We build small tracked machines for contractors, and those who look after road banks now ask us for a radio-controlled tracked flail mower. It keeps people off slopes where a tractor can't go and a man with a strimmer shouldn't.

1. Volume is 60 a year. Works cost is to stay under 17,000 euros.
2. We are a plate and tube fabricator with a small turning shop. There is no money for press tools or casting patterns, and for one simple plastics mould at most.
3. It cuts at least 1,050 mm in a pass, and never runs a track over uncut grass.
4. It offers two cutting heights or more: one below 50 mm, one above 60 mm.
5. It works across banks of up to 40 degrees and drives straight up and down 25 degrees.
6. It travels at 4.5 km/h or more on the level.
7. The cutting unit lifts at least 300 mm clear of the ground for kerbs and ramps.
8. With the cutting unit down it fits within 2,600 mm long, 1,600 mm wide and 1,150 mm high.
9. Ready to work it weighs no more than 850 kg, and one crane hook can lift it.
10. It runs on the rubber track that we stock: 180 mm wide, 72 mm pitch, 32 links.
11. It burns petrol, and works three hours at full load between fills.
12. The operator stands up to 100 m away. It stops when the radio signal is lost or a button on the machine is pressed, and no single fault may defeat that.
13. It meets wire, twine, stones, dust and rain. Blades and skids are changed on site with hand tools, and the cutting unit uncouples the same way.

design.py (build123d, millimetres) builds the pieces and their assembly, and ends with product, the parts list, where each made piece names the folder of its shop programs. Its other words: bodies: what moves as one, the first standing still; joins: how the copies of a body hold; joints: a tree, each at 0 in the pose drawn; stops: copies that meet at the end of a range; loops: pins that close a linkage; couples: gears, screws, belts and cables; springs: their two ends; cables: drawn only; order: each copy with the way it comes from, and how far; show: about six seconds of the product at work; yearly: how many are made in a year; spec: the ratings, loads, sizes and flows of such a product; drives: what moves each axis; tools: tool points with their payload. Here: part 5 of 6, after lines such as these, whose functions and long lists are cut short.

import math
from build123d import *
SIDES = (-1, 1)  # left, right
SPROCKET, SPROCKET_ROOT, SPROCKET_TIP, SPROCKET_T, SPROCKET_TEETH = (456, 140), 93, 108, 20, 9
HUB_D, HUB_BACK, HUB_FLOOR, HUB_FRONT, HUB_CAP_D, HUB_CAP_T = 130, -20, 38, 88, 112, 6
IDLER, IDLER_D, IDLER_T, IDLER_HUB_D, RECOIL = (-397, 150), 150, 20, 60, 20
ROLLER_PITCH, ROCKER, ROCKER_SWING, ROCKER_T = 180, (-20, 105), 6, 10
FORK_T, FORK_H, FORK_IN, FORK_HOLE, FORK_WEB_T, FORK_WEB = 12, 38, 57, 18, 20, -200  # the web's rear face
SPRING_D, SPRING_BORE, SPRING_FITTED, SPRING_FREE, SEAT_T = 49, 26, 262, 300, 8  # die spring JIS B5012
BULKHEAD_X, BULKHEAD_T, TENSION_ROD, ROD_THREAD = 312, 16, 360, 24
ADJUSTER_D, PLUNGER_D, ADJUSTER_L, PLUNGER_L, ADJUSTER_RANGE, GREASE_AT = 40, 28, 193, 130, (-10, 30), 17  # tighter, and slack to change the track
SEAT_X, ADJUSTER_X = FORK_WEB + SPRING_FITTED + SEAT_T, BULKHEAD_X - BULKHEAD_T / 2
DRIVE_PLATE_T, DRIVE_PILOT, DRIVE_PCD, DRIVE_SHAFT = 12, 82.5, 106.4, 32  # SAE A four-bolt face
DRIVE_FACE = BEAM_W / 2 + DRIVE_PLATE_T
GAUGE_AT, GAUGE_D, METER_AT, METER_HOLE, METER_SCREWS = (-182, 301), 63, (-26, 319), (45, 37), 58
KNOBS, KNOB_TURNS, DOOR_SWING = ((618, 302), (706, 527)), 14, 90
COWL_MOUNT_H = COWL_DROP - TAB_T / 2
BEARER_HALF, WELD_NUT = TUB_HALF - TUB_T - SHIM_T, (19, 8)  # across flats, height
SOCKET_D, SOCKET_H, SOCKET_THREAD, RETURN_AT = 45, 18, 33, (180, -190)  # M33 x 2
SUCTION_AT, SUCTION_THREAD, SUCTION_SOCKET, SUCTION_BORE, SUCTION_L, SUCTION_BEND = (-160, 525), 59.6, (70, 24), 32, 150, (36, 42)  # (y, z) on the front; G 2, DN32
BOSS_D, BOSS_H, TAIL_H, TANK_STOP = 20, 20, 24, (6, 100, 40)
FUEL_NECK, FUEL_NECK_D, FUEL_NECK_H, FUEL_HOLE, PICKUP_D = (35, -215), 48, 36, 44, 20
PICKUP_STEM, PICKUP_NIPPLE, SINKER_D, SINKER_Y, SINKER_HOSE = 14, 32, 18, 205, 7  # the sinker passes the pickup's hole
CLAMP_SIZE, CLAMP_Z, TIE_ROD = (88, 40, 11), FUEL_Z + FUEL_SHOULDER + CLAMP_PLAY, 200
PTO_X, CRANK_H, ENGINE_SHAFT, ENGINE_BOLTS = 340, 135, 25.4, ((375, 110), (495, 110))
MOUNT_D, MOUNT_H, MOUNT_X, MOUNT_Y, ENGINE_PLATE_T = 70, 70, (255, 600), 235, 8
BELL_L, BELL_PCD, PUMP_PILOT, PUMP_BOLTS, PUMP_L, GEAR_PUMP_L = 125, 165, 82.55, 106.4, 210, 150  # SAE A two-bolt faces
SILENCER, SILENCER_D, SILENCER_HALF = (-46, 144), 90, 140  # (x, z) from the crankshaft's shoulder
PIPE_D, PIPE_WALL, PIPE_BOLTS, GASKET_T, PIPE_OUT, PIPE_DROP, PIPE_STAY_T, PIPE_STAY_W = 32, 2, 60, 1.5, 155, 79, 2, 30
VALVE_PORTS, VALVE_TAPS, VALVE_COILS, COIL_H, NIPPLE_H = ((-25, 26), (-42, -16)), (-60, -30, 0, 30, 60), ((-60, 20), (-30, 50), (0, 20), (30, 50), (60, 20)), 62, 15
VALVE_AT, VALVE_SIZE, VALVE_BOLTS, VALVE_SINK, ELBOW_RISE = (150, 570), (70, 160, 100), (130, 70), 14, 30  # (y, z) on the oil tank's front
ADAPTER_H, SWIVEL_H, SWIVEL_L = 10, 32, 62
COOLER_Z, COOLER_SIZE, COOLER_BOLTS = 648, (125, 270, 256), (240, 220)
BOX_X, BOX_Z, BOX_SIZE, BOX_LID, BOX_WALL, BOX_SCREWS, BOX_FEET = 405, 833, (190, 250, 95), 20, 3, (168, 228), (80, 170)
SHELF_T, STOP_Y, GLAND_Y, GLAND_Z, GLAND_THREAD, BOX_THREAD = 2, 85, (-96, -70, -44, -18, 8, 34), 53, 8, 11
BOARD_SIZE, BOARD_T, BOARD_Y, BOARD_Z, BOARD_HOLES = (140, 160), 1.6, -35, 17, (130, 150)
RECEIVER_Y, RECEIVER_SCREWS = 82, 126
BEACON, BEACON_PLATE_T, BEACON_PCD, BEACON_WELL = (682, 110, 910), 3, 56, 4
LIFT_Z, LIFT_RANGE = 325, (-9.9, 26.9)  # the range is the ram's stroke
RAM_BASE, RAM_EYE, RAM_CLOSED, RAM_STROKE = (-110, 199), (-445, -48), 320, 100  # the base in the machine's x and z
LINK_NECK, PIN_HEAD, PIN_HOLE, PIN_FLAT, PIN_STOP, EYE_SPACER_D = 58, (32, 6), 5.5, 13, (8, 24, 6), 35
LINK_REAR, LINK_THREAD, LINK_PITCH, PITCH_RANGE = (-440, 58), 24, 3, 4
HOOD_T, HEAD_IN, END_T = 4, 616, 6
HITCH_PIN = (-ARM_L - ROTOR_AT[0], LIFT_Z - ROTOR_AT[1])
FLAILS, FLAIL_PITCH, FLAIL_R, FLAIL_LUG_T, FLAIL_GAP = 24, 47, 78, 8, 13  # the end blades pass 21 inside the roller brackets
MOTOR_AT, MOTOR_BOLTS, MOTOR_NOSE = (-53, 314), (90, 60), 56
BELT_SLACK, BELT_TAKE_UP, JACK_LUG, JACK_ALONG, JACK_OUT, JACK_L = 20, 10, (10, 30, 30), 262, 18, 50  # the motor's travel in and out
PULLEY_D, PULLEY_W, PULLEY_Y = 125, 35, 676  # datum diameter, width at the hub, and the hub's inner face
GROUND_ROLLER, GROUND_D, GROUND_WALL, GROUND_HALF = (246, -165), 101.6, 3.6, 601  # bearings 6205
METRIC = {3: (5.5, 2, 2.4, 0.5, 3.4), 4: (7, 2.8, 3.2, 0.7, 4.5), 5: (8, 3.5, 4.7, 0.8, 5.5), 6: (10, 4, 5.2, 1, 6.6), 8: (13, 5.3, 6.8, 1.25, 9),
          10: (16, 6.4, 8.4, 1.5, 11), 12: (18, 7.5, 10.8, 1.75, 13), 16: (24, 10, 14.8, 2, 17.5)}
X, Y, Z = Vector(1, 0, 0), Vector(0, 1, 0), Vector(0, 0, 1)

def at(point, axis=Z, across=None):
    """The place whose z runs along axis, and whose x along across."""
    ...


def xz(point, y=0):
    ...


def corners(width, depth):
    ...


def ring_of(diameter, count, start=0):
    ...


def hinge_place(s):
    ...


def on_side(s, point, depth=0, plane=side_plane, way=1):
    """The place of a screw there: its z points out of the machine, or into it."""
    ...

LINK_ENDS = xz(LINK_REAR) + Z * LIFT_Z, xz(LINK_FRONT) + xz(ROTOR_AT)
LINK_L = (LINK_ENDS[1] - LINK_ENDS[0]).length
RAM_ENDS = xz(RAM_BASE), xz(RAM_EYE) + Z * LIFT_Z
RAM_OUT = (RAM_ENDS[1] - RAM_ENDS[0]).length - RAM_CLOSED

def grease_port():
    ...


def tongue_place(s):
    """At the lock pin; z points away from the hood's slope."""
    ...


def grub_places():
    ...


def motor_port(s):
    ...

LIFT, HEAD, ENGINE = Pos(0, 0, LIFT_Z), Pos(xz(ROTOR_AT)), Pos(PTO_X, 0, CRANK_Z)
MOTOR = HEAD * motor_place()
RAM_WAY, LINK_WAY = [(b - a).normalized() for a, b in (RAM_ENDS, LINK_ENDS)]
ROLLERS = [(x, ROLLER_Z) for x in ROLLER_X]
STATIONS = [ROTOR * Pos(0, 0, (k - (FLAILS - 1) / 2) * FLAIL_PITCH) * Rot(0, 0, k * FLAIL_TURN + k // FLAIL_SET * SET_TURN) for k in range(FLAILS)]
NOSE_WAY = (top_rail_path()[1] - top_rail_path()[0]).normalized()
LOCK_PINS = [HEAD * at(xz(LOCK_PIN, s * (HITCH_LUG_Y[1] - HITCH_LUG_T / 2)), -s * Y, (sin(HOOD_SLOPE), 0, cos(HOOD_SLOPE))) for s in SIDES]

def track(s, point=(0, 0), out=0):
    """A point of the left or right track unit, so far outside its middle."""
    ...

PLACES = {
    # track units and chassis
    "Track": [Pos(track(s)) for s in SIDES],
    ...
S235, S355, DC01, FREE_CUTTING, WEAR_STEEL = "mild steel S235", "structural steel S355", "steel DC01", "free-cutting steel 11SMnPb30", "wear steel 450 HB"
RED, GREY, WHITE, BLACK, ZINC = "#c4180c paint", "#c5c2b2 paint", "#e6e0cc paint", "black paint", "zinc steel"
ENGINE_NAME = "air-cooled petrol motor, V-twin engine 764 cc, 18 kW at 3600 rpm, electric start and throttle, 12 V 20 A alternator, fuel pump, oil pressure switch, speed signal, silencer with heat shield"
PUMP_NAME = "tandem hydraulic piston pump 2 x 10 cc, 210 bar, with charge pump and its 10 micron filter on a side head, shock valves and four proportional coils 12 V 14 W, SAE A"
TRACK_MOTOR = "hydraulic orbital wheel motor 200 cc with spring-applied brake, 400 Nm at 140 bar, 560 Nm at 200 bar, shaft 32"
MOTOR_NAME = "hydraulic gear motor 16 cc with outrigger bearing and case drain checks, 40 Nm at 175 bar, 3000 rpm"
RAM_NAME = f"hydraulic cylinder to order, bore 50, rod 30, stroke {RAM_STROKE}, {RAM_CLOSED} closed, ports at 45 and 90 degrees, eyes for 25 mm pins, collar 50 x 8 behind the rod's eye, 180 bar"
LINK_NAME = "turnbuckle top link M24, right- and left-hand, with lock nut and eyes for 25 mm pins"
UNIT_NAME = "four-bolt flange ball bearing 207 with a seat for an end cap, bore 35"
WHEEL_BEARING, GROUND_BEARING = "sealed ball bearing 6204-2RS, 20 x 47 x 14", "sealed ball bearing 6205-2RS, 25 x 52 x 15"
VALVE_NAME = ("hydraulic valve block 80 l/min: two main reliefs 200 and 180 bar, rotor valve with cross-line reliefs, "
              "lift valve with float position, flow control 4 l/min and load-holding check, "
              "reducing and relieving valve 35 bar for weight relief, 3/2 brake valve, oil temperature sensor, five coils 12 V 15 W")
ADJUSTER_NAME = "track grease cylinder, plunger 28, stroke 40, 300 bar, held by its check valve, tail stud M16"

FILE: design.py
SPRING_NAME = f"die spring 50 x 25 x {SPRING_FREE}, rectangular wire, extra-heavy (brown), 204 N/mm, 60 mm travel"
HINGE_NAME = "butt hinge 170 x 38 x 1.5"
GAUGE_NAME = "panel pressure gauge 63, 0 to 250 bar, G1/4 back entry"
BOX_NAME = "enclosure 250 x 190 x 95, IP66"
BEACON_NAME = "LED flashing beacon 12 V 6 W, yellow"
COCK_NAME = "fuel selector cock, front - off - rear - off, with detents, three 8 mm tails and a tube clip"


def made(material, finish):
    return {"material": material, "finish": finish}


def standard(name):
    return {"bought": name}


def bought(name, material, finish, grams, threads=()):
    return {"bought": name, "material": material, "finish": finish, "grams": grams, **({"threads": threads} if threads else {})}


def thread(d, start, end, male, pitch=None):
    return {"male": male, "d": d, "pitch": pitch or METRIC[d][3], "from": list(start), "to": list(end)}


def inside(d, depth, *places, pitch=None):
    """The tapped holes of a bought unit."""
    places = [p if isinstance(p, Location) else Pos(p) for p in places]
    return [thread(d, p.position, (p * Pos(0, 0, -depth)).position, False, pitch) for p in places]


GLAND_STUD = [thread(16, (0, 0, 0), (0, 0, -GLAND_THREAD), True, 1.5)]
SOCKET_STUD = [thread(SOCKET_THREAD, (0, 0, 0), (0, 0, -15), True, 2)]
BOX_THREADS = [*inside(3, 8, *[(x, y + BOARD_Y, BOARD_Z) for x, y in corners(*BOARD_HOLES)]),
               *inside(4, BOX_THREAD, *[(s * RECEIVER_SCREWS / 2, RECEIVER_Y, BOARD_Z) for s in SIDES]),
               *inside(4, 14, *[(*p, BOX_SIZE[2] - BOX_LID) for p in corners(*BOX_SCREWS)]),
               *inside(5, BOX_THREAD, *[at((*p, 0), -Z) for p in corners(*BOX_FEET)]),
               *inside(16, GLAND_THREAD, *[at((BOX_SIZE[0] / 2, y, GLAND_Z), X) for y in GLAND_Y], pitch=1.5)]

PIECES = {
    # track units and chassis
    "Track": bought("rubber track 180 x 72 x 32, steel links and cords", "rubber", "black rubber", 21000),
    "Track beam": made(S235, GREY),
    "Beam rib": made(S235, GREY),
    "Slide rail": made(S235, GREY),
    "Guide strip": made(S235, GREY),
    "Rocker stop": made(S235, GREY),
    "Bulkhead": made(S355, GREY),
    "Drive plate": made(S355, GREY),
    "Beam doubler": made(S355, GREY),
    "Front cross member": made(S355, GREY),
    "Cross member": made(S355, GREY),
    "Rear cross member": made(S355, GREY),
    "Motor brace": made(S355, GREY),
    "Tub": made(S235, GREY),
    "Tub rib": made(S235, GREY),
    "Belly nut": standard("CLINCH M6"),
    "Belly cover": made(S235, GREY),
    "Belly bolt": standard("ISO4017 M6x12"),
    "Pivot lug": made(S355, GREY),
    "Ram lug": made(S355, GREY),
    "Track roller": made("steel C45", GREY),
    "Idler hub": made(S355, BLACK),
    "Idler disc": made(S355, BLACK),
    "Wheel bearing outer ring": bought(WHEEL_BEARING, "bearing steel", "bright steel", 72),
    "Wheel bearing inner ring": bought(WHEEL_BEARING, "bearing steel", "bright steel", 36),
    "Wheel seal": bought("rotary shaft seal 30 x 47 x 7, type AS, nbr", "rubber", "black rubber", 15),
    "Axle": made("steel C45", ZINC),
    "Short axle": made("steel C45", ZINC),
    "Axle spacer": made(FREE_CUTTING, ZINC),
    "Short spacer": made(FREE_CUTTING, ZINC),
    "Axle bolt": standard("ISO4017 M12x25"),
    "Long axle bolt": standard("ISO4017 M12x35"),
    "Rocker screw": standard("ISO4762 M12x25"),
    "Rocker plate": made(S355, ZINC),
    "Rocker bush": bought("flanged composite bush 20 x 23 x 11.5, flange 30", "steel with bronze and PTFE lining", "tin-plated steel", 12),
    "Rocker shim": bought("shim ring DIN988 20 x 28 x 0.5", "steel", "bright steel", 1.2),
    "Fork arm": made(S355, RED),
    "Fork web": made(S355, RED),
    "Recoil spring": bought(SPRING_NAME, "spring steel", BLACK, 2100),
    "Spring seat": {**made(S355, ZINC), "threads": inside(16, SEAT_T, (0, 0, SEAT_T))},
    "Stop sleeve": made(S355, ZINC),
    "Tension rod": standard(f"ROD M16x{TENSION_ROD}"),
    "Preload nut": standard("ISO7040 M16"),
    "Adjuster barrel": bought(ADJUSTER_NAME, "steel", BLACK, 1300,
                              [thread(16, (0, 0, -BULKHEAD_T + 4), (0, 0, -BULKHEAD_T - 24), True), *inside(10, 12, grease_port(), pitch=1)]),
    "Adjuster plunger": bought(ADJUSTER_NAME, "steel, hard chromed", "chrome", 630, inside(16, ROD_THREAD + 4, at((0, 0, 0), -Z))),
    "Adjuster nut": standard("ISO7040 M16"),
    "Grease valve": bought("track grease fill and release valve M10 x 1 with sealing ring, angled nipple", "steel", ZINC, 38,
                           [thread(10, (0, 0, 0), (0, 0, -10), True, 1)]),
    "Track motor": bought(TRACK_MOTOR, "cast iron", BLACK, 12000, inside(12, 19, *ring_of(DRIVE_PCD, 4, 45))),
    "Track motor shaft": bought(TRACK_MOTOR, "steel", "bright steel", 1000, inside(12, 28, (0, 0, DRIVE_FACE + HUB_FLOOR - 1))),
    "Track motor bolt": standard("ISO4017 M12x30"),
    "Hub key": bought("parallel key DIN6885 A 10 x 8 x 45", "steel", "bright steel", 27),
    "Drive hub": made("alloy steel 42CrMo4", GREY),
    "Sprocket": made("steel C45", BLACK),
    "Sprocket screw": standard("ISO4762 M10x35"),
    "Hub washer": bought("large washer ISO7094 M12, 44 x 4", "steel", ZINC, 43),
    "Hub bolt": standard("ISO4017 M12x30"),
    "Hub cap": made("aluminium 6061-T6", GREY),
    "Hub cap screw": standard("ISO10642 M5x16"),
    # lift and hitch
    "Lift arm": made(S355, GREY),
    "Lift tie": made(S355, GREY),
    "Tie strap": made(S235, GREY),
    "Link plate": made(S355, GREY),
    "Pivot boss": made(S355, GREY),
    "Nose boss": made(S355, GREY),
    "Lift bush": bought("wrapped composite bush 25 x 28 x 25", "bronze", "bronze", 24),
    "Pin": made("alloy steel 42CrMo4", ZINC),
    "Hitch pin": made("alloy steel 42CrMo4", ZINC),
    "Pin stop": made(S235, GREY),
    "Spring pin": bought("spring pin ISO8752 6 x 40", "spring steel", "blackened steel", 6),
    "Pin shim": bought("shim ring DIN988 25 x 35 x 2", "steel", ZINC, 7),
    "Eye spacer": made(FREE_CUTTING, ZINC),
    "Ram barrel": bought(RAM_NAME, "steel", BLACK, 3300),
    "Ram rod": bought(RAM_NAME, "steel, hard chromed", "chrome", 2330),
    "Top link end": bought(LINK_NAME, "steel", ZINC, 750, [thread(LINK_THREAD, (28, 0, 0), (133, 0, 0), True, LINK_PITCH)]),

    "Top link barrel": bought(LINK_NAME, "steel", ZINC, 780, [thread(LINK_THREAD, (0, 0, 0), (0, 0, LINK_L - 2 * LINK_NECK), False, LINK_PITCH)]),
    "Hitch plate": made(S235, GREY),
    "Hitch tube": made(S355, GREY),
    "Hitch end": made(S235, GREY),
    "Outer hitch lug": made(S355, GREY),
    "Inner hitch lug": made(S355, GREY),
    "Top hitch lug": made(S355, GREY),
    "Lock pin": bought("hitch pin 20 mm with loop handle", "steel", ZINC, 290),
    "R-clip": {**bought("R-clip 4 mm, for 16 to 20 mm pin, DIN11024, zinc-plated", "spring steel", ZINC, 18), "flexible": True},
    # cage
    "Left sill": made(S235, RED),
    "Right sill": made(S235, RED),
    "Tail plate": made(S235, RED),
    "Side frame": made(S235, RED),
    "Sill gusset": made(S235, RED),
    "Front hoop": made(S355, RED),
    "Rear hoop": made(S355, RED),
    "Top rail": made(S355, RED),
    "Tail rail": made(S355, RED),
    "Cage tube": made(S355, RED),
    "Cage stay": made(S235, RED),
    "Lifting bow": made(S355, RED),
    "Tank rail": made(S235, RED),
    "Tank strip": made(S235, RED),
    "Strip bolt": standard("ISO7380 M6x10"),
    "Post bracket": made(S235, RED),
    "Door jamb": made(S235, RED),
    "Box shelf": made(S235, RED),
    "Beacon plate": made(S235, RED),
    "Tail box": made(S235, RED),
    "Tail wall": made(S235, RED),
    "Wall shim": made(S235, ZINC),
    "Wall nut": standard("CLINCH M6"),
    "Wall bolt": standard("ISO4017 M6x16"),
    "Ram prop": made(S355, RED),
    "Prop screw": standard("ISO4017 M6x12"),
    "Prop bolt": standard("ISO4017 M8x55"),
    "Prop nut": standard("ISO7040 M8"),
    "Isolator plate": made(S235, RED),
    "Cowl tab": made(S235, RED),
    "Tube plug": bought("tube end plug, plug for tube dia. 30 x 1-2.5", "polyethylene", "black plastic", 4),
    "Sill bolt": standard("ISO4017 M10x25"),
    "Sill nut": standard("ISO7040 M10"),
    # panels and instruments
    "Guard": made(DC01, RED),
    "Left front panel": made(DC01, WHITE),
    "Right front panel": made(DC01, WHITE),
    "Left door": made(DC01, WHITE),
    "Right door": made(DC01, WHITE),
    "Door stay": made(S235, WHITE),
    "Panel washer": bought("large washer ISO7093 M6, 18 x 1.6", "steel", ZINC, 3),
    "Panel bolt": standard("ISO4017 M6x10"),
    "Guard screw": standard("ISO7380 M6x8"),
    "Fixed hinge leaf": bought(HINGE_NAME, "stainless steel", "stainless steel", 60),
    "Door hinge leaf": bought(HINGE_NAME, "stainless steel", "stainless steel", 50),
    "Panel rivet": standard("RIVET 4x3"),
    "Door rivet": standard("RIVET 4x3"),
    "Door knob": bought("star knob 28 with stud M6 x 10", "pa6", "black plastic", 12, [thread(6, (0, 0, 0), (0, 0, -10), True)]),
    "Gauge": bought(GAUGE_NAME, "steel", BLACK, 150, [thread(GAUGE_D, (0, 0, 0), (0, 0, -24), True, 1.5)]),
    "Gauge dial": bought(GAUGE_NAME, "aluminium", "white paint", 3),
    "Gauge ring": bought("panel ring nut M63 x 1.5", "pa6", "black plastic", 8, [thread(GAUGE_D, (0, 0, 0), (0, 0, 6), False, 1.5)]),
    "Hour meter": bought("hour meter 12 V, 45 x 37 cut-out", "abs", "black plastic", 55),
    "Meter screw": standard("ISO7045 M3x10"),
    "Meter nut": standard("ISO10511 M3"),
    # cooler and battery
    "Cowl": made(DC01, WHITE),
    "Cowl lid": made(DC01, WHITE),
    "Cowl mount": bought("rubber buffer mount 25 x 30 M6, two tapped holes", "rubber", "black rubber", 35,
                         inside(6, 10, (0, 0, COWL_MOUNT_H), at((0, 0, 0), -Z))),
    "Cowl tab bolt": standard("ISO4017 M6x12"),
    "Cowl lid bolt": standard("ISO4017 M6x10"),
    "Oil cooler": bought("oil cooler 8 kW at 55 K, 80 l/min, with fan 12 V 100 W, its relay and thermostat", "aluminium", BLACK, 7000,
                         inside(6, 14, *[at((*p, 0), -Z) for p in corners(*COOLER_BOLTS)])),
    "Cooler bolt": standard("ISO4017 M6x12"),
    "Battery": bought("sealed AGM lead-acid battery 12 V 45 Ah, 197 x 165 x 170, M6 terminals, for any position", "abs", "black plastic", 13500),
    "Battery stop": made(S235, RED),
    "Battery strap": made(S235, ZINC),
    "Strap bolt": standard("ISO4017 M8x20"),
    "Strap nut": standard("ISO7040 M8"),
    "Isolator": bought("battery isolator switch 12 V 150 A with 25 A fused outlet", "pa6", "black plastic", 160,
                       [thread(22, (0, 0, 0), (0, 0, -14), True, 1.5)]),
    "Switch nut": bought("panel ring nut M22 x 1.5", "pa6", "grey plastic", 4, [thread(22, (0, 0, 0), (0, 0, 6), False, 1.5)]),
    # tanks and valves
    "Oil tank": made(S235, BLACK),
    "Oil tank end": made(S235, BLACK),
    "Hatch frame": made(S235, BLACK),
    "Hatch gasket": made("rubber NBR", "black rubber"),
    "Hatch cover": made(S235, ZINC),
    "Hatch bolt": standard("ISO4017 M6x12"),
    "Oil tank baffle": made(S235, BLACK),
    "Oil tank lid": made(S235, BLACK),
    "Header tank": made(S235, BLACK),
    "Header side": made(S235, BLACK),
    "Tank bearer": made(S235, BLACK),
    "Bearer shim": made(S235, ZINC),
    "Bearer gusset": made(S235, BLACK),
    "Tank socket": made(S235, BLACK),
    "Suction socket": bought("weld socket G2, 70 x 24", "steel", BLACK, 200,
                             inside(SUCTION_THREAD, SUCTION_SOCKET[1], (0, 0, SUCTION_SOCKET[1]), pitch=25.4 / 11)),
    "Tank boss": {**made(S235, BLACK), "threads": inside(8, BOSS_H, (0, 0, BOSS_H))},
    "Tank stop": made(S235, BLACK),
    "Tank pad": made("foam", "black rubber"),
    "Tank mat": made("foam", "black rubber"),
    "Bearer bolt": standard("ISO4017 M10x20"),
    "Bearer nut": bought("hexagon weld nut DIN929 M10", "steel", BLACK, 11, inside(10, WELD_NUT[1], (0, 0, WELD_NUT[1]))),
    "Filler breather": bought("filler breather cap M33 x 2 with dipstick and sealing ring, spill-proof", "pa6", "black plastic", 70, SOCKET_STUD),
    "Return filter": bought("tank-top return oil filter 100 l/min, 10 micron, M33 x 2 with sealing ring", "aluminium", BLACK, 1100, SOCKET_STUD),
    "Suction strainer": bought("suction strainer 100 l/min, pleated, 450 cm2, G2 with sealing ring and swivel hose tail DN32", "steel", ZINC, 1000,
                               [thread(SUCTION_THREAD, (0, 0, 0), (0, 0, -20), True, 25.4 / 11)]),
    "Charge strainer": bought("suction strainer 20 l/min, M33 x 2 with sealing ring and swivel hose tail DN16", "steel", ZINC, 300, SOCKET_STUD),
    "Drain union": bought("hydraulic hose union M33 x 2 with sealing ring", "steel", ZINC, 200, SOCKET_STUD),
    "Drain cock": bought("oil drain cock M33 x 2 with sealing ring, swivel hose tail and cap", "steel", ZINC, 380, SOCKET_STUD),
    "Valve block": bought(VALVE_NAME, "aluminium", "aluminium", 5300, inside(22, 14, *[(*p, VALVE_SIZE[0]) for p in VALVE_PORTS], pitch=1.5)),
    "Valve bolt": standard("ISO4762 M8x70"),
    "Hose adapter": bought("straight hydraulic adapter M22 x 1.5 with sealing ring", "steel", ZINC, 70,
                           [thread(22, (0, 0, 0), (0, 0, -12), True, 1.5), thread(22, (0, 0, ADAPTER_H), (0, 0, ADAPTER_H + 10), True, 1.5)]),
    "Swivel elbow": bought("hydraulic hose end DN16, 90 degrees, with swivel nut M22 x 1.5 and crimp sleeve", "steel", ZINC, 200,
                           inside(22, 11, at((0, 0, 0), -Z), pitch=1.5)),
    "Hose elbow": bought("hydraulic elbow M22 x 1.5 with sealing ring, swivel nut and crimp sleeve DN16", "steel", ZINC, 260,
                         [thread(22, (0, 0, 0), (0, 0, -12), True, 1.5)]),
    "Fuel tank": made("HDPE", "#2b3226 plastic"),
    "Filler neck": bought("spin-weld filler neck, thread 48 x 3", "HDPE", "#2b3226 plastic", 28,
                          [thread(FUEL_NECK_D, (0, 0, FUEL_NECK_H), (0, 0, 12), True, 3)]),
    "Fuel cap": bought("sealed fuel cap with gasket, unvented, thread 48 x 3", "hdpe", "#2b3226 plastic", 35, inside(FUEL_NECK_D, 20, (0, 0), pitch=3)),
    "Tank grommet": {**bought("push-in fuel tank grommet for a 20 mm hole, 20 x 14, 4 mm wall, nbr", "rubber", "black rubber", 2), "flexible": True},
    "Fuel pickup": bought("push-in fuel pickup with anti-siphon check valve and roll-over vent valve", "pom", "grey plastic", 14),
    "Fuel sinker": bought("weighted ball strainer 18 mm for a fuel pickup hose", "brass", "brass", 22),
    "Tank clamp": made(S235, RED),
    "Clamp pad": made("foam", "black rubber"),
    "Tie rod": standard(f"ROD M8x{TIE_ROD}"),
    "Tie sleeve": made(S235, ZINC),
    "Tie rod nut": standard("ISO7040 M8"),
    "Fuel filter": bought("in-line fuel filter with a tube clip", "pa6", "white plastic", 45),
    "Fuel cock": bought(COCK_NAME, "pom", "black plastic", 30),
    "Cock lever": bought(COCK_NAME, "pom", "black plastic", 8),
    "Vent filter": bought("fuel tank vent filter, activated carbon, with two tails and a tube clip", "pa6", "black plastic", 60),
    # power unit
    "Engine mount": bought("rubber buffer mount 70 x 70 M10, two tapped holes", "rubber", "black rubber", 420,
                           inside(10, 15, (0, 0, MOUNT_H), at((0, 0, 0), -Z))),
    "Mount top bolt": standard("ISO4017 M10x20"),
    "Mount foot bolt": standard("ISO4017 M10x16"),
    "Engine plate": made(S355, BLACK),
    "Engine": bought(ENGINE_NAME, "aluminium", "#3a3a3a paint", 42000,
                     inside(10, 22, *[at((0, *p), -X) for p in ring_of(BELL_PCD, 4, 45)],
                            *[at((x - PTO_X, s * y, -CRANK_H), -Z) for x, y in ENGINE_BOLTS for s in SIDES])),
    "Engine cowling": bought(ENGINE_NAME, "pp", "black plastic", 4000),
    "Engine oil cap": bought(ENGINE_NAME, "pa6", "#f09018 plastic", 50),
    "Silencer": bought(ENGINE_NAME, "steel", "blackened steel", 4500,
                       inside(8, 16, *[at((SILENCER[0], SILENCER_HALF, SILENCER[1] + s * PIPE_BOLTS / 2), Y) for s in SIDES])),
    "Crankshaft": bought(ENGINE_NAME, "steel", "bright steel", 770),
    "Engine bolt": standard("ISO4017 M10x25"),
    "Tail pipe": made("stainless steel 304", "stainless steel"),
    "Pipe flange": made("stainless steel 304", "stainless steel"),
    "Pipe stay": made("stainless steel 304", "stainless steel"),
    "Pipe gasket": bought("exhaust flange gasket 32, two holes 60 apart, steel with graphite", "steel", "blackened steel", 15),
    "Pipe bolt": standard("ISO4017 M8x20"),
    "Crank key": bought("parallel key 1/4 x 1/4 in x 36", "steel", "bright steel", 11),
    "Coupling": bought("flexible jaw coupling 95 Nm, bores 25.4 and 19.05, keyed", "steel", "blackened steel", 1700),
    "Bell housing": bought("bell housing, engine bolt circle 165 to SAE A", "aluminium", "aluminium", 2300,
                           inside(10, 20, *[(*p, BELL_L) for p in ring_of(PUMP_BOLTS, 2)])),
    "Bell bolt": standard("ISO4017 M10x30"),
    "Track pump": bought(PUMP_NAME, "aluminium", BLACK, 15200, inside(10, 20, *[(*p, PUMP_L) for p in ring_of(PUMP_BOLTS, 2)])),
    "Pump shaft": bought(PUMP_NAME, "steel", "bright steel", 275),
    "Pump key": bought("parallel key 3/16 x 3/16 in x 28", "steel", "bright steel", 5),
    "Gear pump": bought("double hydraulic gear pump 14 + 3 cc, 200 bar, SAE A, with inlet elbow DN32", "aluminium", "aluminium", 5500),
    "Pump bolt": standard("ISO4017 M10x30"),
    # controls
    "Control box": bought(BOX_NAME, "pc", "#e9e6d6 plastic", 560, BOX_THREADS),
    "Control box lid": bought(BOX_NAME + ", its lid", "pc", "#e9e6d6 plastic", 260),
    "Lid screw": standard("ISO7045 M4x25"),
    "Box bolt": standard("ISO4017 M5x12"),
    "Cable gland": bought("cable gland M16 x 1.5 with sealing ring, IP68", "pa6", "grey plastic", 8, GLAND_STUD),
    "Twin gland": bought("cable gland M16 x 1.5 with sealing ring and an insert for two 4 mm leads, IP68", "pa6", "grey plastic", 8, GLAND_STUD),
    "Driver board": made("FR4", "green"),
    "Board screw": standard("ISO7045 M3x8"),
    "Receiver": bought("radio control receiver 2.4 GHz, 12 V 2 W, 150 m, with two separate stop channels, each with its own signal watch and stop relay, tilt sensor and inside aerial", "abs", "black plastic",
                       180),
    "Receiver screw": standard("ISO7045 M4x12"),
    "Stop disc": bought("yellow legend disc 60 for a 22 mm button", "pvc", "yellow plastic", 3),
    "Stop button": bought("emergency stop button 22 mm, 40 mm head, twist release, 2 NC, 10 A", "pa6", "red plastic", 56,
                          [thread(22, (0, 0, 0), (0, 0, -14), True, 1.5)]),
    "Beacon base": bought(BEACON_NAME, "abs", "#b9b5a5 plastic", 130, inside(5, 15, *[at((*p, 0), -Z) for p in ring_of(BEACON_PCD, 3, 90)])),
    "Beacon lens": bought(BEACON_NAME, "pc", "#f0dc14 plastic", 60),
    "Beacon bolt": standard("ISO4017 M5x16"),
    "Grommet": {**bought("rubber grommet for a 12 mm hole, 12 x 8, 3 mm panel", "rubber", "black rubber", 1), "flexible": True},
    # flail head
    "Hood": made(S355, RED),
    "Left end plate": made(S355, RED),
    "Right end plate": made(S355, RED),
    "End rib": made(S355, RED),
    "Hitch beam": made(S355, RED),
    "Cheek": made(S355, RED),
    "Tongue": made(S355, RED),
    "Lifting eye": made(S355, RED),
    "Guard bar": made(S355, RED),
    "Apron": made(S235, RED),
    "Rod tab": made(S235, RED),
    "Flap rod": made("steel C45", ZINC),
    "Rod pin": bought("spring pin ISO8752 4 x 20", "spring steel", "blackened steel", 1.3),
    "Flap": made(DC01, ZINC),
    "Apron bolt": standard("ISO4017 M8x20"),
    "Apron nut": standard("ISO7040 M8"),
    "Skid plate": made(S235, RED),
    "Skid sole": made(WEAR_STEEL, RED),
    "Skid bolt": standard("ISO4017 M10x25"),
    "Skid nut": standard("ISO7040 M10"),
    "Bearing guard": made(S235, ZINC),
    "Rotor tube": made(S355, BLACK),
    "Rotor disc": made(S355, BLACK),
    "Idle stub": made(S355, BLACK),
    "Drive stub": made(S355, BLACK),
    "Flail lug": made(S355, BLACK),
    "Blade bush": made("case-hardening steel 16MnCr5", "blackened steel"),
    "Blade": made("alloy steel 42CrMo4", "blackened steel"),
    "Flail bolt": standard("ISO4017 M12x45"),
    "Flail nut": standard("ISO7040 M12"),
    "Bearing plate": made(S355, RED),
    "Wrap ring": made(S235, RED),
    "Slot filler": made(S355, RED),
    "Bearing unit": bought(UNIT_NAME, "cast iron", RED, 1180),
    "Bearing insert": bought(UNIT_NAME, "bearing steel", "bright steel", 220, inside(8, 6, *grub_places())),
    "Grub screw": standard("ISO4026 M8x6"),
    "Bearing cap": bought("end cap for flanged bearing unit 207", "pp", "white plastic", 25),
    "Bearing bolt": standard("ISO4017 M12x45"),
    "Bearing nut": standard("ISO7040 M12"),
    "Rotor motor": bought(MOTOR_NAME, "aluminium", RED, 4200,
                          inside(10, 16, *corners(*MOTOR_BOLTS[::-1])) + inside(22, 14, *[motor_port(s) for s in SIDES], pitch=1.5)),
    "Rotor motor shaft": bought(MOTOR_NAME, "steel", "bright steel", 700, inside(10, 22, (0, 0, PULLEY_Y - HEAD_IN + PULLEY_W - 1))),
    "Motor washer": standard("ISO7089 M10"),
    "Motor bolt": standard("ISO4017 M10x20"),
    "Jack lug": made(S355, RED),
    "Jack screw": standard(f"ISO4017 M10x{JACK_L}"),
    "Jack nut": standard("ISO4035 M10"),
    "Pulley key": bought("parallel key DIN6885 A 8 x 7 x 28", "steel", "bright steel", 12),
    "Pulley": bought("V-belt pulley SPA 125, three grooves, hub 35 long, bore 25 with keyway", "cast iron", "blackened steel", 3200),
    "Pulley washer": bought("large washer ISO7094 M10, 34 x 3", "steel", ZINC, 19),
    "Pulley bolt": standard("ISO4017 M10x20"),
    "Belt": {**bought("cogged wedge V-belt XPA 1030", "rubber", "black rubber", 110), "flexible": True},
    "Belt cover rim": made(DC01, RED),
    "Belt cover face": made(DC01, RED),
    "Cover post": made(FREE_CUTTING, ZINC),
    "Post bolt": standard("ISO4017 M8x20"),
    "Cover bolt": standard("ISO4017 M8x16"),
    "Roller tube": made(S355, BLACK),
    "Roller hub": made(S355, BLACK),
    "Roller bearing outer ring": bought(GROUND_BEARING, "bearing steel", "bright steel", 84),
    "Roller bearing inner ring": bought(GROUND_BEARING, "bearing steel", "bright steel", 46),
    "Roller stub": made("steel C45", ZINC),
    "Roller seal": bought("rotary shaft seal 35 x 52 x 7, type AS, nbr", "rubber", "black rubber", 18),
    "Roller shield": made(S235, ZINC),
    "Roller bracket": made(S355, RED),
    "Right roller bracket": made(S355, RED),
    "Scraper": made(WEAR_STEEL, RED),
    "Stub bolt": standard("ISO4017 M12x35"),
    "Bracket washer": standard("ISO7089 M12"),
    "Bracket screw": standard("ISO10642 M12x40"),
    "Bracket bolt": standard("ISO4017 M12x40"),
    "Bracket nut": standard("ISO7040 M12"),
}
for title, piece in PIECES.items():
    if "bought" not in piece:
        piece["folder"] = title.lower().replace(" ", "_")


# ======== What moves as one, and on which joints

def every(*names):
    return [f"{name}-{k + 1}" for name in names for k in range(len(PLACES[name]))]


def some(name, *numbers):
    return [f"{name}-{k}" for k in numbers]


def share(k, parts, *names):
    """The k-th of so many equal shares of those pieces' copies."""
    return [copy for name in names for copy in every(name)[len(PLACES[name]) * k // parts:len(PLACES[name]) * (k + 1) // parts]]


def side(s, *names):
    return share(s > 0, 2, *names)


def hinge(name, on, moves, point, axis=Y, **more):
    return {"name": name, "type": "hinge", "on": on, "moves": moves, "at": list(point), "axis": list(axis), **more}


def axis_of(place):
    return Plane(place).z_dir


def wheel(s, k):
    """Roller 0 to 3 from the front, or 4, the idler: its rim, axle, spacers and the outer and inner rings of its bearings."""
    n = s > 0
    rim = side(s, "Idler hub") if k == 4 else share(4 * n + k, 8, "Track roller")
    axle = share(3 * n + k // 3, 6, "Axle") if k in (0, 3) else share(3 * n + k // 2, 6, "Short axle")
    spacers = share(2 * n + k // 3, 4, "Axle spacer") if k in (0, 3) else share(3 * n + k // 2, 6, "Short spacer")
    return rim, axle, spacers, share(5 * n + k, 10, "Wheel bearing outer ring"), share(5 * n + k, 10, "Wheel bearing inner ring")


def seals(s, k):
    return share(5 * (s > 0) + k, 10, "Wheel seal")


def core(s, k):
    """What stands still in a wheel."""
    _, axle, spacers, _, inner = wheel(s, k)
    return axle + spacers + inner


def eye_fittings(k):
    """Pin, shim, spring pin and spacers at the ram's base or rod, or the top link's rear or front."""
    return some("Pin", k + 3) + some("Pin shim", k + 3) + some("Spring pin", k + 3) + share(k, 4, "Eye spacer")


NAMED = {-1: "left", 1: "right"}
HITCH = every("Hitch plate", "Hitch tube", "Hitch end", "Outer hitch lug", "Inner hitch lug", "Top hitch lug", "Hitch pin") + some("Pin stop", 6, 7, 8)
HITCH += some("Pin shim", 7, 8) + some("Spring pin", 7, 8) + eye_fittings(3)
bodies = {
    "frame": [],
    "crankshaft": every("Crankshaft", "Crank key", "Coupling", "Pump key", "Pump shaft"),
    "lift frame": every("Lift arm", "Lift tie", "Tie strap", "Link plate", "Pivot boss", "Nose boss", "Lift bush") + some("Pin stop", 4,
            5) + eye_fittings(1) + eye_fittings(2),
    "ram barrel": every("Ram barrel"), "ram rod": every("Ram rod"),
    "link rear": ["Top link end-1"], "link barrel": every("Top link barrel"), "link front": ["Top link end-2"],
    "head": HITCH + every(
        "Hose elbow", "Hood", "Left end plate", "Right end plate", "End rib", "Hitch beam", "Cheek", "Tongue", "Lifting eye", "Guard bar", "Apron", "Rod tab", "Flap rod",
        "Rod pin", "Apron bolt", "Apron nut",
        "Skid plate", "Skid sole", "Skid bolt", "Skid nut", "Bearing guard", "Bearing plate", "Wrap ring", "Slot filler", "Bearing unit",
        "Bearing cap", "Bearing bolt", "Bearing nut", "Rotor motor", "Motor washer", "Motor bolt", "Jack lug", "Jack screw", "Jack nut",
        "Belt", "Belt cover rim", "Belt cover face", "Cover post", "Post bolt", "Cover bolt", "Roller bearing inner ring", "Roller stub",
        "Roller shield", "Roller bracket", "Right roller bracket", "Scraper", "Stub bolt", "Bracket washer", "Bracket screw", "Bracket bolt", "Bracket nut"),
    "rotor": every("Rotor tube", "Rotor disc", "Idle stub", "Drive stub", "Flail lug", "Blade bush", "Flail bolt", "Flail nut", "Bearing insert",
                   "Grub screw")
             + share(0, 2, "Pulley", "Pulley key", "Pulley washer", "Pulley bolt"),
    "motor pulley": every("Rotor motor shaft") + share(1, 2, "Pulley", "Pulley key", "Pulley washer", "Pulley bolt"),
    "ground roller": every("Roller tube", "Roller hub", "Roller bearing outer ring", "Roller seal"),
    "cock lever": every("Cock lever"),
}
joints = [
    hinge("engine", "frame", "crankshaft", ENGINE.position, X),
    hinge("lift", "frame", "lift frame", LIFT.position, range=list(LIFT_RANGE)),
    hinge("ram swing", "frame", "ram barrel", RAM_ENDS[0]),
    {**hinge("ram", "ram barrel", "ram rod", RAM_ENDS[0], RAM_WAY), "type": "slide", "range": [-RAM_OUT, RAM_STROKE - RAM_OUT]},
    hinge("head pitch", "lift frame", "head", HEAD.position + xz(HITCH_PIN), range=[-PITCH_RANGE, PITCH_RANGE]),
    hinge("link swing", "lift frame", "link rear", LINK_ENDS[0]),
    {**hinge("turnbuckle", "link rear", "link barrel", LINK_ENDS[0], LINK_WAY), "type": "screw", "pitch": LINK_PITCH,
     "holds_by": ["Top link barrel-1", "Top link end-1"]},
    {**hinge("link thread", "link barrel", "link front", LINK_ENDS[0], LINK_WAY), "type": "screw", "pitch": -LINK_PITCH},
    hinge("rotor", "head", "rotor", HEAD.position),
    hinge("rotor motor", "head", "motor pulley", MOTOR.position),
    hinge("ground roller", "head", "ground roller", HEAD.position + xz(GROUND_ROLLER)),
    hinge("fuel cock", "frame", "cock lever", PLACES["Cock lever"][0].position, Z, holds_by=["Fuel cock-1", "Cock lever-1"]),
]
loops = [{"between": ["ram rod", "lift frame"], "at": list(RAM_ENDS[1]), "axis": list(Y)},
         {"between": ["link front", "head"], "at": list(LINK_ENDS[1]), "axis": list(Y)}]
couples = [{"follows": "rotor motor", "drive": "rotor", "between": ["Pulley-2", "Pulley-1"], "belt": "Belt-1"}]
stops, springs = [], []

for s, name in NAMED.items():
    (band,), (fork,), (sprocket,) = side(s, "Track"), side(s, "Fork web"), side(s, "Sprocket")
    bodies[f"{name} sprocket"] = side(s, "Track motor shaft", "Hub key", "Drive hub", "Sprocket", "Sprocket screw", "Hub washer", "Hub bolt",
                                      "Hub cap", "Hub cap screw")
    bodies[f"{name} rocker"] = side(s, "Rocker plate", "Rocker bush", "Rocker screw") + core(s, 1) + core(s, 2)
    bodies[f"{name} fork"] = [fork] + side(s, "Fork arm") + core(s, 4) + share(5 + (s > 0), 7, "Axle bolt")
    bodies[f"{name} plunger"] = side(s, "Adjuster plunger", "Tension rod", "Preload nut", "Spring seat", "Stop sleeve")
    adjuster = side(s, "Adjuster barrel", "Adjuster plunger")  # the grease that the valve shuts in between them holds the setting
    joints += [hinge(f"{name} track", "frame", f"{name} sprocket", track(s, SPROCKET)),
               hinge(f"{name} rocker", "frame", f"{name} rocker", track(s, ROCKER), range=[-ROCKER_SWING, ROCKER_SWING]),
               {**hinge(f"{name} tension", "frame", f"{name} plunger", track(s, (SEAT_X, IDLER[1])), X), "type": "slide",
                "range": list(ADJUSTER_RANGE), "holds_by": adjuster},
               {**hinge(f"{name} recoil", f"{name} plunger", f"{name} fork", track(s, IDLER), X), "type": "slide", "range": [0, RECOIL]}]
    stops += [{"joint": f"{name} recoil", "at": 0, "between": [fork, *side(s, "Preload nut")]},
              {"joint": f"{name} recoil", "at": RECOIL, "between": [fork, *side(s, "Stop sleeve")]},
              *[{"joint": f"{name} tension", "at": end, "between": adjuster} for end in ADJUSTER_RANGE],
              *[{"joint": f"{name} rocker", "at": way * ROCKER_SWING, "between": [side(s, "Rocker plate")[0], side(s, "Rocker stop")[way < 0]]}
                for way in SIDES]]
    springs += [{"copy": side(s, "Recoil spring")[0], "from": [f"{name} fork", list(track(s, (FORK_WEB, IDLER[1])))],
                 "to": [f"{name} plunger", list(track(s, (FORK_WEB + SPRING_FITTED, IDLER[1])))]}]
    for k, (point, on) in enumerate(zip([*ROLLERS, IDLER], ("frame", f"{name} rocker", f"{name} rocker", "frame", f"{name} fork"))):
        title, (rim, _, _, outer, _) = f"{name} idler" if k == 4 else f"{name} roller {k + 1}", wheel(s, k)
        bodies[title] = (side(s, "Idler disc") if k == 4 else []) + rim + outer + seals(s, k)
        joints.append(hinge(title, on, title, track(s, point)))
        couples.append({"follows": title, "drive": f"{name} track", "between": [bodies[title][0], sprocket], "belt": band})

    bodies[f"{name} lock pin"] = side(s, "Lock pin", "R-clip")
    joints.append(hinge(f"{name} lock pin", "head", f"{name} lock pin", LOCK_PINS[s > 0].position, slack=True))

    unscrewed = {}
    bodies[f"{name} door"] = [f"{name.title()} door-1"] + side(s, "Door stay", "Door hinge leaf", "Door rivet")
    for knob, place, title in zip(side(s, "Door knob"), PLACES["Door knob"][2 * (s > 0):], (f"{name} lower knob", f"{name} upper knob")):
        bodies[title], unscrewed[title] = [knob], KNOB_TURNS * 360
        joints.append({**hinge(title, "frame", title, place.position, axis_of(place)), "type": "screw", "pitch": METRIC[6][3],
                       "range": [0, KNOB_TURNS * 360], "comes_out": True})
    joints.append(hinge(f"{name} door", "frame", f"{name} door", hinge_place(s).position, Plane(hinge_place(s)).y_dir * s, range=[0, DOOR_SWING],
                        after=unscrewed, holds_by="hand"))
    stops.append({"joint": f"{name} door", "at": DOOR_SWING, "between": side(s, "Door stay", "Side frame")})

for k, blade in enumerate(every("Blade")):
    bodies[f"flail {k + 1}"] = [blade]
    joints.append(hinge(f"flail {k + 1}", "rotor", f"flail {k + 1}", PLACES["Blade bush"][k // 2].position, slack=True))
for k, flap in enumerate(every("Flap")):
    bodies[f"flap {k + 1}"] = [flap]
    joints.append(hinge(f"flap {k + 1}", "head", f"flap {k + 1}", PLACES["Flap"][k].position, slack=True))

# The track motors turn the sprockets directly. The ram gives 27.5 kN at 140 bar and 35 kN at 180 bar, on a lever of 127 to 167 mm.
# The lift has no brake of its own: the valve block's load-holding check shuts the ram's oil in
drives = [
    {"joint": "engine", "by": ["Engine-1", "Crankshaft-1"], "rated": 47, "peak": 54, "speed": 3600 * 6},
    *[{"joint": f"{name} track", "by": side(s, "Track motor", "Track motor shaft"), "rated": 400, "peak": 560, "speed": 130 * 6, "brake": True}
      for s, name in NAMED.items()],
    {"joint": "lift", "by": ["Ram barrel-1", "Ram rod-1"], "rated": 3450, "peak": 4450, "speed": 12, "brake": True},
    {"joint": "rotor", "by": ["Rotor motor-1", "Rotor motor shaft-1"], "rated": 38, "peak": 44, "speed": 2800 * 6},
]


# ======== Welds and press fits

def joined(how, first, *others):
    """Joins each copy of the more numerous piece to the nearest of the other, counting from the left."""
    pairs = [(every(first), every(other)) for other in others]
    return [[a[k * len(a) // max(len(a), len(b))], b[k * len(b) // max(len(a), len(b))], how] for a, b in pairs for k in range(max(len(a), len(b)))]


def crossed(how, first, *others):
    """Joins every copy to every copy."""
    return [[a, b, how] for a in every(first) for b in every(*others)]


# Screws are of grade 8.8 and the flail bolts 10.9. Bolts with nuts have lock nuts; those in tapped holes get threadlocker, which is no piece
# Spring pins, tube plugs, the pickups in their grommets and the bearing cap are drawn at their fitted size: free, they press by 0.4 or more
joins = [
    # chassis and track units
    *joined("weld", "Tub", "Tub rib", "Front cross member", "Cross member", "Rear cross member", "Motor brace", "Pivot lug", "Ram lug"),
    *joined("press", "Tub", "Belly nut"),
    *joined("weld", "Track beam", "Beam rib", "Guide strip", "Rocker stop", "Bulkhead", "Drive plate", "Beam doubler"), *joined("weld", "Slide rail", "Beam rib"),
    *joined("weld", "Beam doubler", "Front cross member"),
    *crossed("weld", "Track beam", "Cross member"), *joined("weld", "Drive plate", "Rear cross member", "Motor brace"),
    *joined("weld", "Idler hub", "Idler disc"), *joined("weld", "Fork web", "Fork arm"), *joined("weld", "Spring seat", "Stop sleeve"), *joined("press", "Rocker plate", "Rocker bush"),
    *[[rim[0], ring, "press"] for s in SIDES for k in range(5) for rim, _, _, outer, _ in [wheel(s, k)] for ring in outer + seals(s, k)],
    # The wheels' seals are packed with grease; retaining compound holds each spacer still on its axle and shuts its bore to water
    *[[axle[0], spacer, "glue"] for s in SIDES for k in range(5) for _, axle, spacers, _, _ in [wheel(s, k)] for spacer in spacers],
    # lift and hitch
    *joined("weld", "Lift arm", "Pivot boss", "Nose boss"), *crossed("weld", "Lift tie", "Lift arm", "Link plate"),
    *joined("weld", "Lift tie", "Tie strap"), *[[arm, strap, "weld"] for arm, strap in zip(2 * every("Lift arm"), every("Tie strap"))],
    *[[sleeve, bush, "press"] for k, sleeve in enumerate(every("Pivot boss", "Nose boss")) for bush in share(k, 4, "Lift bush")],
    *[[pin, keeper, "press"] for pin, keeper in zip(every("Pin", "Hitch pin"), every("Spring pin"))],
    *[[lug, stop, "weld"] for lug, stop in zip(some("Pivot lug", 2, 3) + ["Ram lug-1", "Link plate-1", "Link plate-1",
            "Top hitch lug-1"] + every("Inner hitch lug"), every("Pin stop"))],
    *joined("weld", "Hitch plate", "Hitch tube", "Hitch end", "Outer hitch lug", "Inner hitch lug", "Top hitch lug"),
    *joined("weld", "Hitch tube", "Outer hitch lug", "Top hitch lug"),
    # cage
    *[[f"{name.title()} sill-1", other, "weld"] for s, name in NAMED.items() for other in side(s, "Side frame", "Sill gusset") + ["Tail plate-1"]],
    *joined("weld", "Front hoop", "Side frame", "Top rail"),
    *joined("weld", "Rear hoop", "Tail plate", "Top rail", "Tail rail", "Door jamb", "Beacon plate"),
    *joined("weld", "Top rail", "Cage tube", "Cage stay", "Tank rail", "Post bracket", "Box shelf"), *joined("weld", "Cage tube", "Lifting bow"),
    *joined("weld", "Side frame", "Post bracket", "Sill gusset"),
    *joined("weld", "Tail box", "Tail plate", "Tail rail", "Isolator plate", "Battery stop"), *joined("press", "Tail box", "Wall nut"),
    *joined("weld", "Tail rail", "Cowl tab"), ["Top rail-2", "Beacon plate-1", "weld"],
    *[[tube, plug, "press"] for tube, plug in zip(2 * ["Front hoop-1"] + 2 * ["Rear hoop-1"] + every("Tail rail"), every("Tube plug"))],
    # doors, cowl, exhaust and tanks
    *[[f"{name.title()} door-1", *side(s, "Door stay"), "weld"] for s, name in NAMED.items()],
    *joined("weld", "Cowl", "Cowl lid"), *joined("weld", "Tail pipe", "Pipe flange", "Pipe stay"),
    *joined("weld", "Oil tank", "Oil tank end", "Oil tank baffle", "Oil tank lid", "Tank bearer"),
    *joined("weld", "Oil tank lid", "Oil tank end", "Tank stop", "Header tank", "Header side"), *joined("weld", "Oil tank baffle", "Oil tank end"),
    *joined("weld", "Oil tank end", "Hatch frame"), *joined("weld", "Header tank", "Header side"), ["Header tank-1", "Tank socket-2", "weld"],
    *joined("weld", "Tank bearer", "Bearer gusset", "Bearer nut"),
    *[["Oil tank lid-1", copy, "weld"] for copy in some("Tank socket", 1) + some("Tank boss", 1, 2)],
    *[["Oil tank-1", copy, "weld"] for copy in some("Tank socket", 3, 4, 5) + some("Tank boss", 3, 4, 5, 6) + every("Suction socket")],
    *joined("glue", "Oil tank lid", "Tank mat"), *joined("glue", "Tank stop", "Tank pad"), *joined("glue", "Tank clamp", "Clamp pad"),
    # The necks are spin-welded; the oil tank is welded tight all round, tried for leaks, cleaned through its hatches and coated outside only
    *joined("weld", "Fuel tank", "Filler neck"), *joined("press", "Tank grommet", "Fuel pickup"),
    *joined("snap", "Cage stay", "Fuel filter", "Fuel cock"), ["Top rail-2", "Vent filter-1", "snap"],
    *joined("clamp", "Lock pin", "R-clip"),
    # flail head
    *joined("weld", "Hood", "Left end plate", "Right end plate", "End rib", "Hitch beam", "Cheek", "Tongue", "Lifting eye"),
    *joined("weld", "Hitch beam", "Cheek"), *joined("weld", "Right end plate", "End rib", "Jack lug"), *joined("weld", "Bearing plate", "Wrap ring", "Slot filler"),
    *[[f"{name.title()} end plate-1", *side(s, "Guard bar"), "weld"] for s, name in NAMED.items()],
    # The skids' soles are stitch-welded, 40 in every 100, on both sides in turn
    *joined("weld", "Apron", "Rod tab"), *joined("press", "Flap rod", "Rod pin"), *joined("weld", "Skid plate", "Skid sole"),
    *joined("weld", "Scraper", "Roller bracket", "Right roller bracket"),
    # The rotor is welded in a jig that lines up its stubs, then straightened and balanced to G6.3; the balance weights aren't drawn
    *joined("weld", "Rotor tube", "Rotor disc", "Flail lug"), ["Rotor disc-1", "Idle stub-1", "weld"], ["Rotor disc-2", "Drive stub-1", "weld"],
    *joined("weld", "Belt cover face", "Belt cover rim"), *joined("weld", "Roller tube", "Roller hub"),
    *joined("press", "Roller hub", "Roller bearing outer ring", "Roller seal"),
    ["Bearing unit-1", "Bearing cap-1", "press"],
]


# ======== Order of assembly

def put(copies, way=None, travel=100):
    return [{"put": copies, **({"from": list(way), "travel": travel} if way else {})}]


def each(copies, way, travel=100):
    """One after the other, for copies that touch."""
    return [step for copy in copies for step in put([copy], way, travel)]


def led(copies, *moves):
    return [{"put": copies, "path": [list(move) for move in moves]}]


def place_of(copy):
    name, number = copy.rsplit("-", 1)
    return PLACES[name][int(number) - 1]


def fit(copies, travel=60, way=Z):
    """Each copy comes in along an axis of its own; those that come the same way go in one step."""
    ways = {}
    for copy in copies:
        place = place_of(copy)
        ways.setdefault(tuple(round(v, 4) + 0 for v in (place * Pos(way)).position - place.position), []).append(copy)
    return [step for direction, alike in ways.items() for step in put(alike, direction, travel)]


def screw(*names, travel=60):
    return [step for name in names for step in fit(every(name), travel)]


def singly(*names, travel=30):
    """For fasteners in tight places, each of which has its own way in."""
    return [step for copy in every(*names) for step in fit([copy], travel)]


def outward(*names, travel=100):
    """From the left for the left copies, and from the right for the right ones."""
    return [step for name in names for s in SIDES for step in put(side(s, name), s * Y, travel)]


def group(name, steps):
    return [{"group": name, "steps": steps}]


def built(name, steps, way, travel):
    """Built aside, then put on as one."""
    return group(name, steps) + put(["@" + name], way, travel)


def wheel_steps(s, k):
    rim, axle, spacers, outer, inner = wheel(s, k)
    return [*put(rim), *(put(side(s, "Idler disc"), Y) if k == 4 else []), *put([outer[0], inner[0]], -Y, 40), *put(axle, Y, 150),
            *put([outer[1], inner[1]], Y, 60), *fit(seals(s, k), 40, -Z), *fit(spacers, 40)]

def track_unit_steps(s):
    name, n = NAMED[s], s > 0
    idler = [*group(f"{name} idler wheel", wheel_steps(s, 4)), *put(side(s, "Adjuster barrel", "Adjuster plunger")),
             *put(side(s, "Tension rod"), -X, 40),
             *built(f"{name} seat", [*put(side(s, "Spring seat")), *put(side(s, "Stop sleeve"), -X, 20)], -X, 400),
             *put(side(s, "Recoil spring"), -X, 400),
             *built(f"{name} fork", [*put(side(s, "Fork web")), *put(side(s, "Fork arm"), Z)], -X, 80), *fit(side(s, "Preload nut"), 30),
             *put([f"@{name} idler wheel"], -X, 200), *fit(share(5 + n, 7, "Axle bolt"))]
    inner, outer = [[*put([plate]), *fit([bush], 20)] for plate, bush in zip(side(s, "Rocker plate"), side(s, "Rocker bush"))]
    rocker = [*inner, *put(share(3 * n + 2, 6, "Axle"), s * Y, 40),
              *[step for k in (1, 2) for step in built(f"{name} roller {k + 1}", wheel_steps(s, k), s * Y, 100)],
              *built(f"{name} outer rocker plate", outer, s * Y, 40), *fit(side(s, "Rocker screw")), *fit(side(s, "Rocker shim"), 20)]
    hub = [*put(side(s, "Drive hub")), *put(side(s, "Sprocket"), -s * Y, 50), *fit(side(s, "Sprocket screw"))]
    # The track is endless, not wound: it is levered over sprocket and idler with the grease let out
    return [*built(f"{name} tensioner", idler, -X, 720), *fit(side(s, "Adjuster nut"), 30), *fit(side(s, "Grease valve"), 20),
            *built(f"{name} rocker", rocker, -Z, 150),
            *[step for k in (0, 3) for step in built(f"{name} roller {k + 1}", wheel_steps(s, k), -Z, 150)],
            *fit(every("Axle bolt")[5 * n:5 * n + 5] + side(s, "Long axle bolt")),
            *led(side(s, "Track motor", "Track motor shaft"), -s * Y * 128, -Z * 200), *fit(side(s, "Track motor bolt")),
            *fit(side(s, "Hub key"), 30, X), *built(f"{name} hub", hub, s * Y, 120),
            *fit(side(s, "Hub washer"), 80), *fit(side(s, "Hub bolt"), 100), *fit(side(s, "Hub cap")), *fit(side(s, "Hub cap screw")),
            {"put": side(s, "Track"), "in_place": "wound"}]


def beam_steps(s):
    return [*put(side(s, "Track beam")), *put(side(s, "Beam rib"), Z), *put(side(s, "Slide rail"), Z), *put(side(s, "Guide strip"), -X, 150),
            *put(side(s, "Rocker stop"), -Z), *put(side(s, "Bulkhead"), -Z, 150), *put(side(s, "Drive plate", "Beam doubler"), -s * Y)]


def pin_steps(k, way):
    pin, shim, keeper, *spacers = eye_fittings(k)
    return [*put(spacers, way), *fit([pin], 110), *fit([shim], 25), *fit([keeper], 50)]


def panel_steps(s):
    """Front panel and door go on together, a little high so that the stay's hook passes over its tab."""
    name, out = NAMED[s], axis_of(on_side(s, (0, 0)))
    door = [*put([f"{name.title()} door-1"]), *put(side(s, "Door stay"), -out)]
    instruments = [*put(every("Gauge", "Gauge dial"), out), *screw("Gauge ring", "Hour meter", "Meter screw", "Meter nut")]
    panels = [*put(side(s, "Fixed hinge leaf", "Door hinge leaf")), *built(f"{name} door", door, out, 100), *put([f"{name.title()} front panel-1"], out),
              *fit(side(s, "Panel rivet", "Door rivet")), *(instruments if s < 0 else [])]
    return group(f"{name} panels", panels) + led([f"@{name} panels"], out * 2, Plane(hinge_place(s)).y_dir * 12, out * 200)


# The welded chassis, and the lift frame, whose bushes go in after welding
chassis = [*put(["Tub-1"]), *screw("Belly nut"), *put(every("Front cross member", "Cross member", "Rear cross member", "Motor brace"), -Z),
           *put(every("Pivot lug", "Ram lug"), Z, 200), *outward("Tub rib"), *fit(some("Pin stop", 1, 2, 3)),
           *[step for s in SIDES for step in built(f"{NAMED[s]} beam", beam_steps(s), s * Y, 100)]]
lift_frame = [*put(every("Lift tie")), *outward("Link plate", travel=250), *outward("Lift arm"), *put(every("Pivot boss"), X),
              *put(every("Nose boss"), -X), *screw("Tie strap"), *fit(some("Pin stop", 4, 5)), *screw("Lift bush")]

# Engine and pumps are coupled on their plate
power_unit = [*put(every("Engine", "Engine cowling", "Engine oil cap", "Silencer", "Crankshaft")), *put(["Engine plate-1"], -Z),
              *screw("Engine bolt"), *fit(["Crank key-1"], 30, X), *screw("Coupling"),
              *screw("Bell housing", travel=130), *screw("Bell bolt"),
              *built("track pump", [*put(every("Track pump", "Pump shaft")), *fit(["Pump key-1"], 30, X)], -X, 80),
              *fit(some("Pump bolt", 1, 2), 35), *screw("Gear pump"), *fit(some("Pump bolt", 3, 4), 35),
              *put(["Pipe gasket-1"], Y, 30),
              *built("tail pipe", [*put(["Tail pipe-1"]), *put(["Pipe flange-1"], -Y), *put(["Pipe stay-1"], -Z)], Y, 100),
              *screw("Pipe bolt", travel=25)]

# The oil tank carries the valve block and both fuel tanks
tanks = [*put(["Oil tank-1"]), *each(every("Oil tank end", "Oil tank baffle"), Z, 150), *screw("Hatch frame"), *put(["Oil tank lid-1"], Z),
         *put(every("Header side"), Z), *put(["Header tank-1"], Z, 220), *put(every("Tank bearer"), -Z), *put(every("Bearer gusset"), -Z, 220),
         *screw("Bearer nut", "Tank socket", "Suction socket", "Tank boss", "Tank stop"), *screw("Hatch gasket", "Hatch cover", "Hatch bolt"),
         *screw("Suction strainer", "Charge strainer", "Drain union", "Drain cock", "Return filter", "Filler breather", travel=220),
         *screw("Valve block", "Valve bolt", "Hose adapter", "Swivel elbow", travel=130), *put(every("Tank mat"), Z), *screw("Tank pad", travel=20),
         *put(every("Fuel tank"), Z), *screw("Filler neck"),
         *[step for s, sinker in zip(SIDES, every("Fuel sinker")) for step in led([sinker], s * Y * SINKER_Y, Z * 300)],
         *screw("Tank grommet", "Fuel pickup"), *screw("Tie rod"), *screw("Tie sleeve", travel=200),
         *screw("Clamp pad", "Tank clamp", "Tie rod nut", "Fuel cap")]

# The cage is welded whole; then plugs, isolator and cooler go into it
cowl = [*put(["Cowl-1"]), *screw("Cowl lid"), *screw("Cowl mount", "Cowl lid bolt", travel=30), *put(["Oil cooler-1"], -Z, 300),
        *screw("Cooler bolt")]
top_rails = [*put(["Top rail-1"]), *put(every("Cage tube", "Cage stay"), Y), *put(["Top rail-2"], Y)]
cage = [*put(["Tail plate-1"]), *put(every("Left sill", "Right sill"), -X), *put(["Front hoop-1"], -X),
        *built("top rails", top_rails, NOSE_WAY, 100), *put(["Rear hoop-1"], X),
        *put(["Tail box-1"], X, 60),
        *[step for s in SIDES for step in put(side(s, "Side frame"), axis_of(on_side(s, (0, 0))))], *outward("Door jamb"), *put(["Lifting bow-1"], Z),
        *[step for s in SIDES for step in put(side(s, "Sill gusset"), -s * Y)], *put(every("Tank rail"), -Z), *put(every("Post bracket"), X), *put(["Box shelf-1"], -Z),
        *put(["Beacon plate-1"], -Z), *put(every("Tail rail"), X), *put(["Isolator plate-1"], Y), *screw("Cowl tab"),
        *screw("Battery stop", travel=30),
        *fit(some("Tube plug", 1, 2, 3, 4), 20),
        *[step for s, plug in zip(SIDES, some("Tube plug", 5, 6)) for step in led([plug], axis_of(place_of(plug)) * 20, -s * Y * 110, Z * 700)],
        *put(every("Tank strip"), -Z), *screw("Strip bolt", travel=20),
        *screw("Wall nut", travel=20), *screw("Isolator"), *fit(["Switch nut-1"], 40),
        *group("cowl", cowl), *led(["@cowl"], -X * 245, -Z * 800), *screw("Cowl tab bolt")]

# The control box
controls = [*put(["Control box-1"]), *screw("Cable gland", "Twin gland", "Driver board", "Board screw", "Receiver", "Receiver screw", travel=90),
            *built("box lid", [*put(["Control box lid-1"]), *screw("Stop disc", "Stop button"), *fit(["Switch nut-2"])], Z, 80), *screw("Lid screw")]

# The head and what is built aside for it; bolts that the rotor would hide go in before it
# The belts are a matched set, endless and not wound: they are laid on with the motor slid toward the rotor
rotor = [*put(["Rotor tube-1"]), *fit(every("Flail lug"), 60, X), *screw("Rotor disc", "Idle stub", "Drive stub", travel=100),
         *[step for k in range(FLAILS) for step in group(f"blade pair {k + 1}",
                                                         [*put(share(k, FLAILS, "Blade bush")),
                                                          *[one for w, blade in zip(SIDES, share(k, FLAILS, "Blade"))
                                                            for one in put([blade], w * Y, 30)]])
           + put([f"@blade pair {k + 1}"], Plane(STATIONS[k]).x_dir, 60)], *singly("Flail bolt", travel=47), *singly("Flail nut", travel=18)]
roller = [*put(["Roller tube-1"]), *screw("Roller hub"),
          *[step for s in SIDES for step in put(side(s, "Roller bearing outer ring", "Roller bearing inner ring"), s * Y)],
          *outward("Roller seal", "Roller stub", "Roller shield")]
ground_roller = [*put(["Scraper-1"]), *put(["Roller bracket-1"], -Y), *put(["Right roller bracket-1"], Y),
                 *built("roller", roller, -Z, 150), *screw("Stub bolt")]
apron = [*put(["Apron-1"]), *put(every("Rod tab"), -Z), *put(every("Flap"), -Z, 60), *put(["Flap rod-1"], Y, 1250), *screw("Rod pin", travel=30)]
hitch = [*put(["Hitch plate-1"]), *put(["Hitch tube-1"], X), *put(every("Hitch end", "Outer hitch lug", "Inner hitch lug", "Top hitch lug"), X),
         *fit(some("Pin stop", 6, 7, 8))]
head = [*put(["Hood-1"]), *put(["Left end plate-1"], -Y), *put(["Right end plate-1"], Y), *put(every("Hitch beam", "Lifting eye", "End rib"), Z),
        *outward("Cheek"), *fit(every("Tongue"), 120, -Y), *outward("Guard bar"),
        *screw("Jack lug"), *screw("Jack nut", "Jack screw"),
        *screw("Bearing bolt"), *fit(some("Skid bolt", 5, 6)), *screw("Cover post"), *led(["Post bolt-1"], -Y * 30, -Z * 300),
        *led(["Post bolt-2"], -Y * 30, Z * 300),
        *built("rotor", rotor, -Z, 350),
        *[step for s in SIDES for step in built(f"{NAMED[s]} bearing plate", [
            *put(side(s, "Bearing plate")), *put(side(s, "Wrap ring"), -s * Y), *put(side(s, "Slot filler"), -s * Y)], s * Y, 140)],
        *[step for s in SIDES for step in put(side(s, "Bearing unit", "Bearing insert"), s * Y, 110)],
        *screw("Bearing nut", "Grub screw", "Bearing cap", travel=30), *put(["Bearing guard-1"], -Y),
        *built("ground roller", ground_roller, -Z, 200), *put(every("Bracket washer"), -Z, 150),
        *screw("Bracket screw", "Bracket bolt", "Bracket nut", travel=45),
        *[step for s in SIDES for step in built(f"{NAMED[s]} skid", [*put(side(s, "Skid plate")), *put(side(s, "Skid sole"), -Z)], -Z, 100)],
        *[step for bolt in some("Skid bolt", 1, 2, 3, 4) for step in fit([bolt], 30)], *screw("Skid nut", travel=30),
        *built("apron", apron, -Z, 200), *put(some("Apron nut", 5, 6, 7, 8), -Z), *screw("Apron bolt", travel=25),
        *fit(some("Apron nut", 1, 2, 3, 4), 25),
        *put(every("Rotor motor", "Rotor motor shaft"), -Y, 120), *screw("Motor washer", "Motor bolt"), *screw("Hose elbow"),
        *fit(every("Pulley key"), 30, X), *screw("Pulley", "Pulley washer", "Pulley bolt"), {"put": every("Belt"), "in_place": "wound"},
        *built("belt cover", [*put(["Belt cover face-1"]), *each(every("Belt cover rim"), -Y)], Y, 150), *screw("Cover bolt"),
        *built("hitch", hitch, axis_of(tongue_place(1)), 200), *screw("Lock pin", travel=60), *fit(every("R-clip"), 60, -X)]
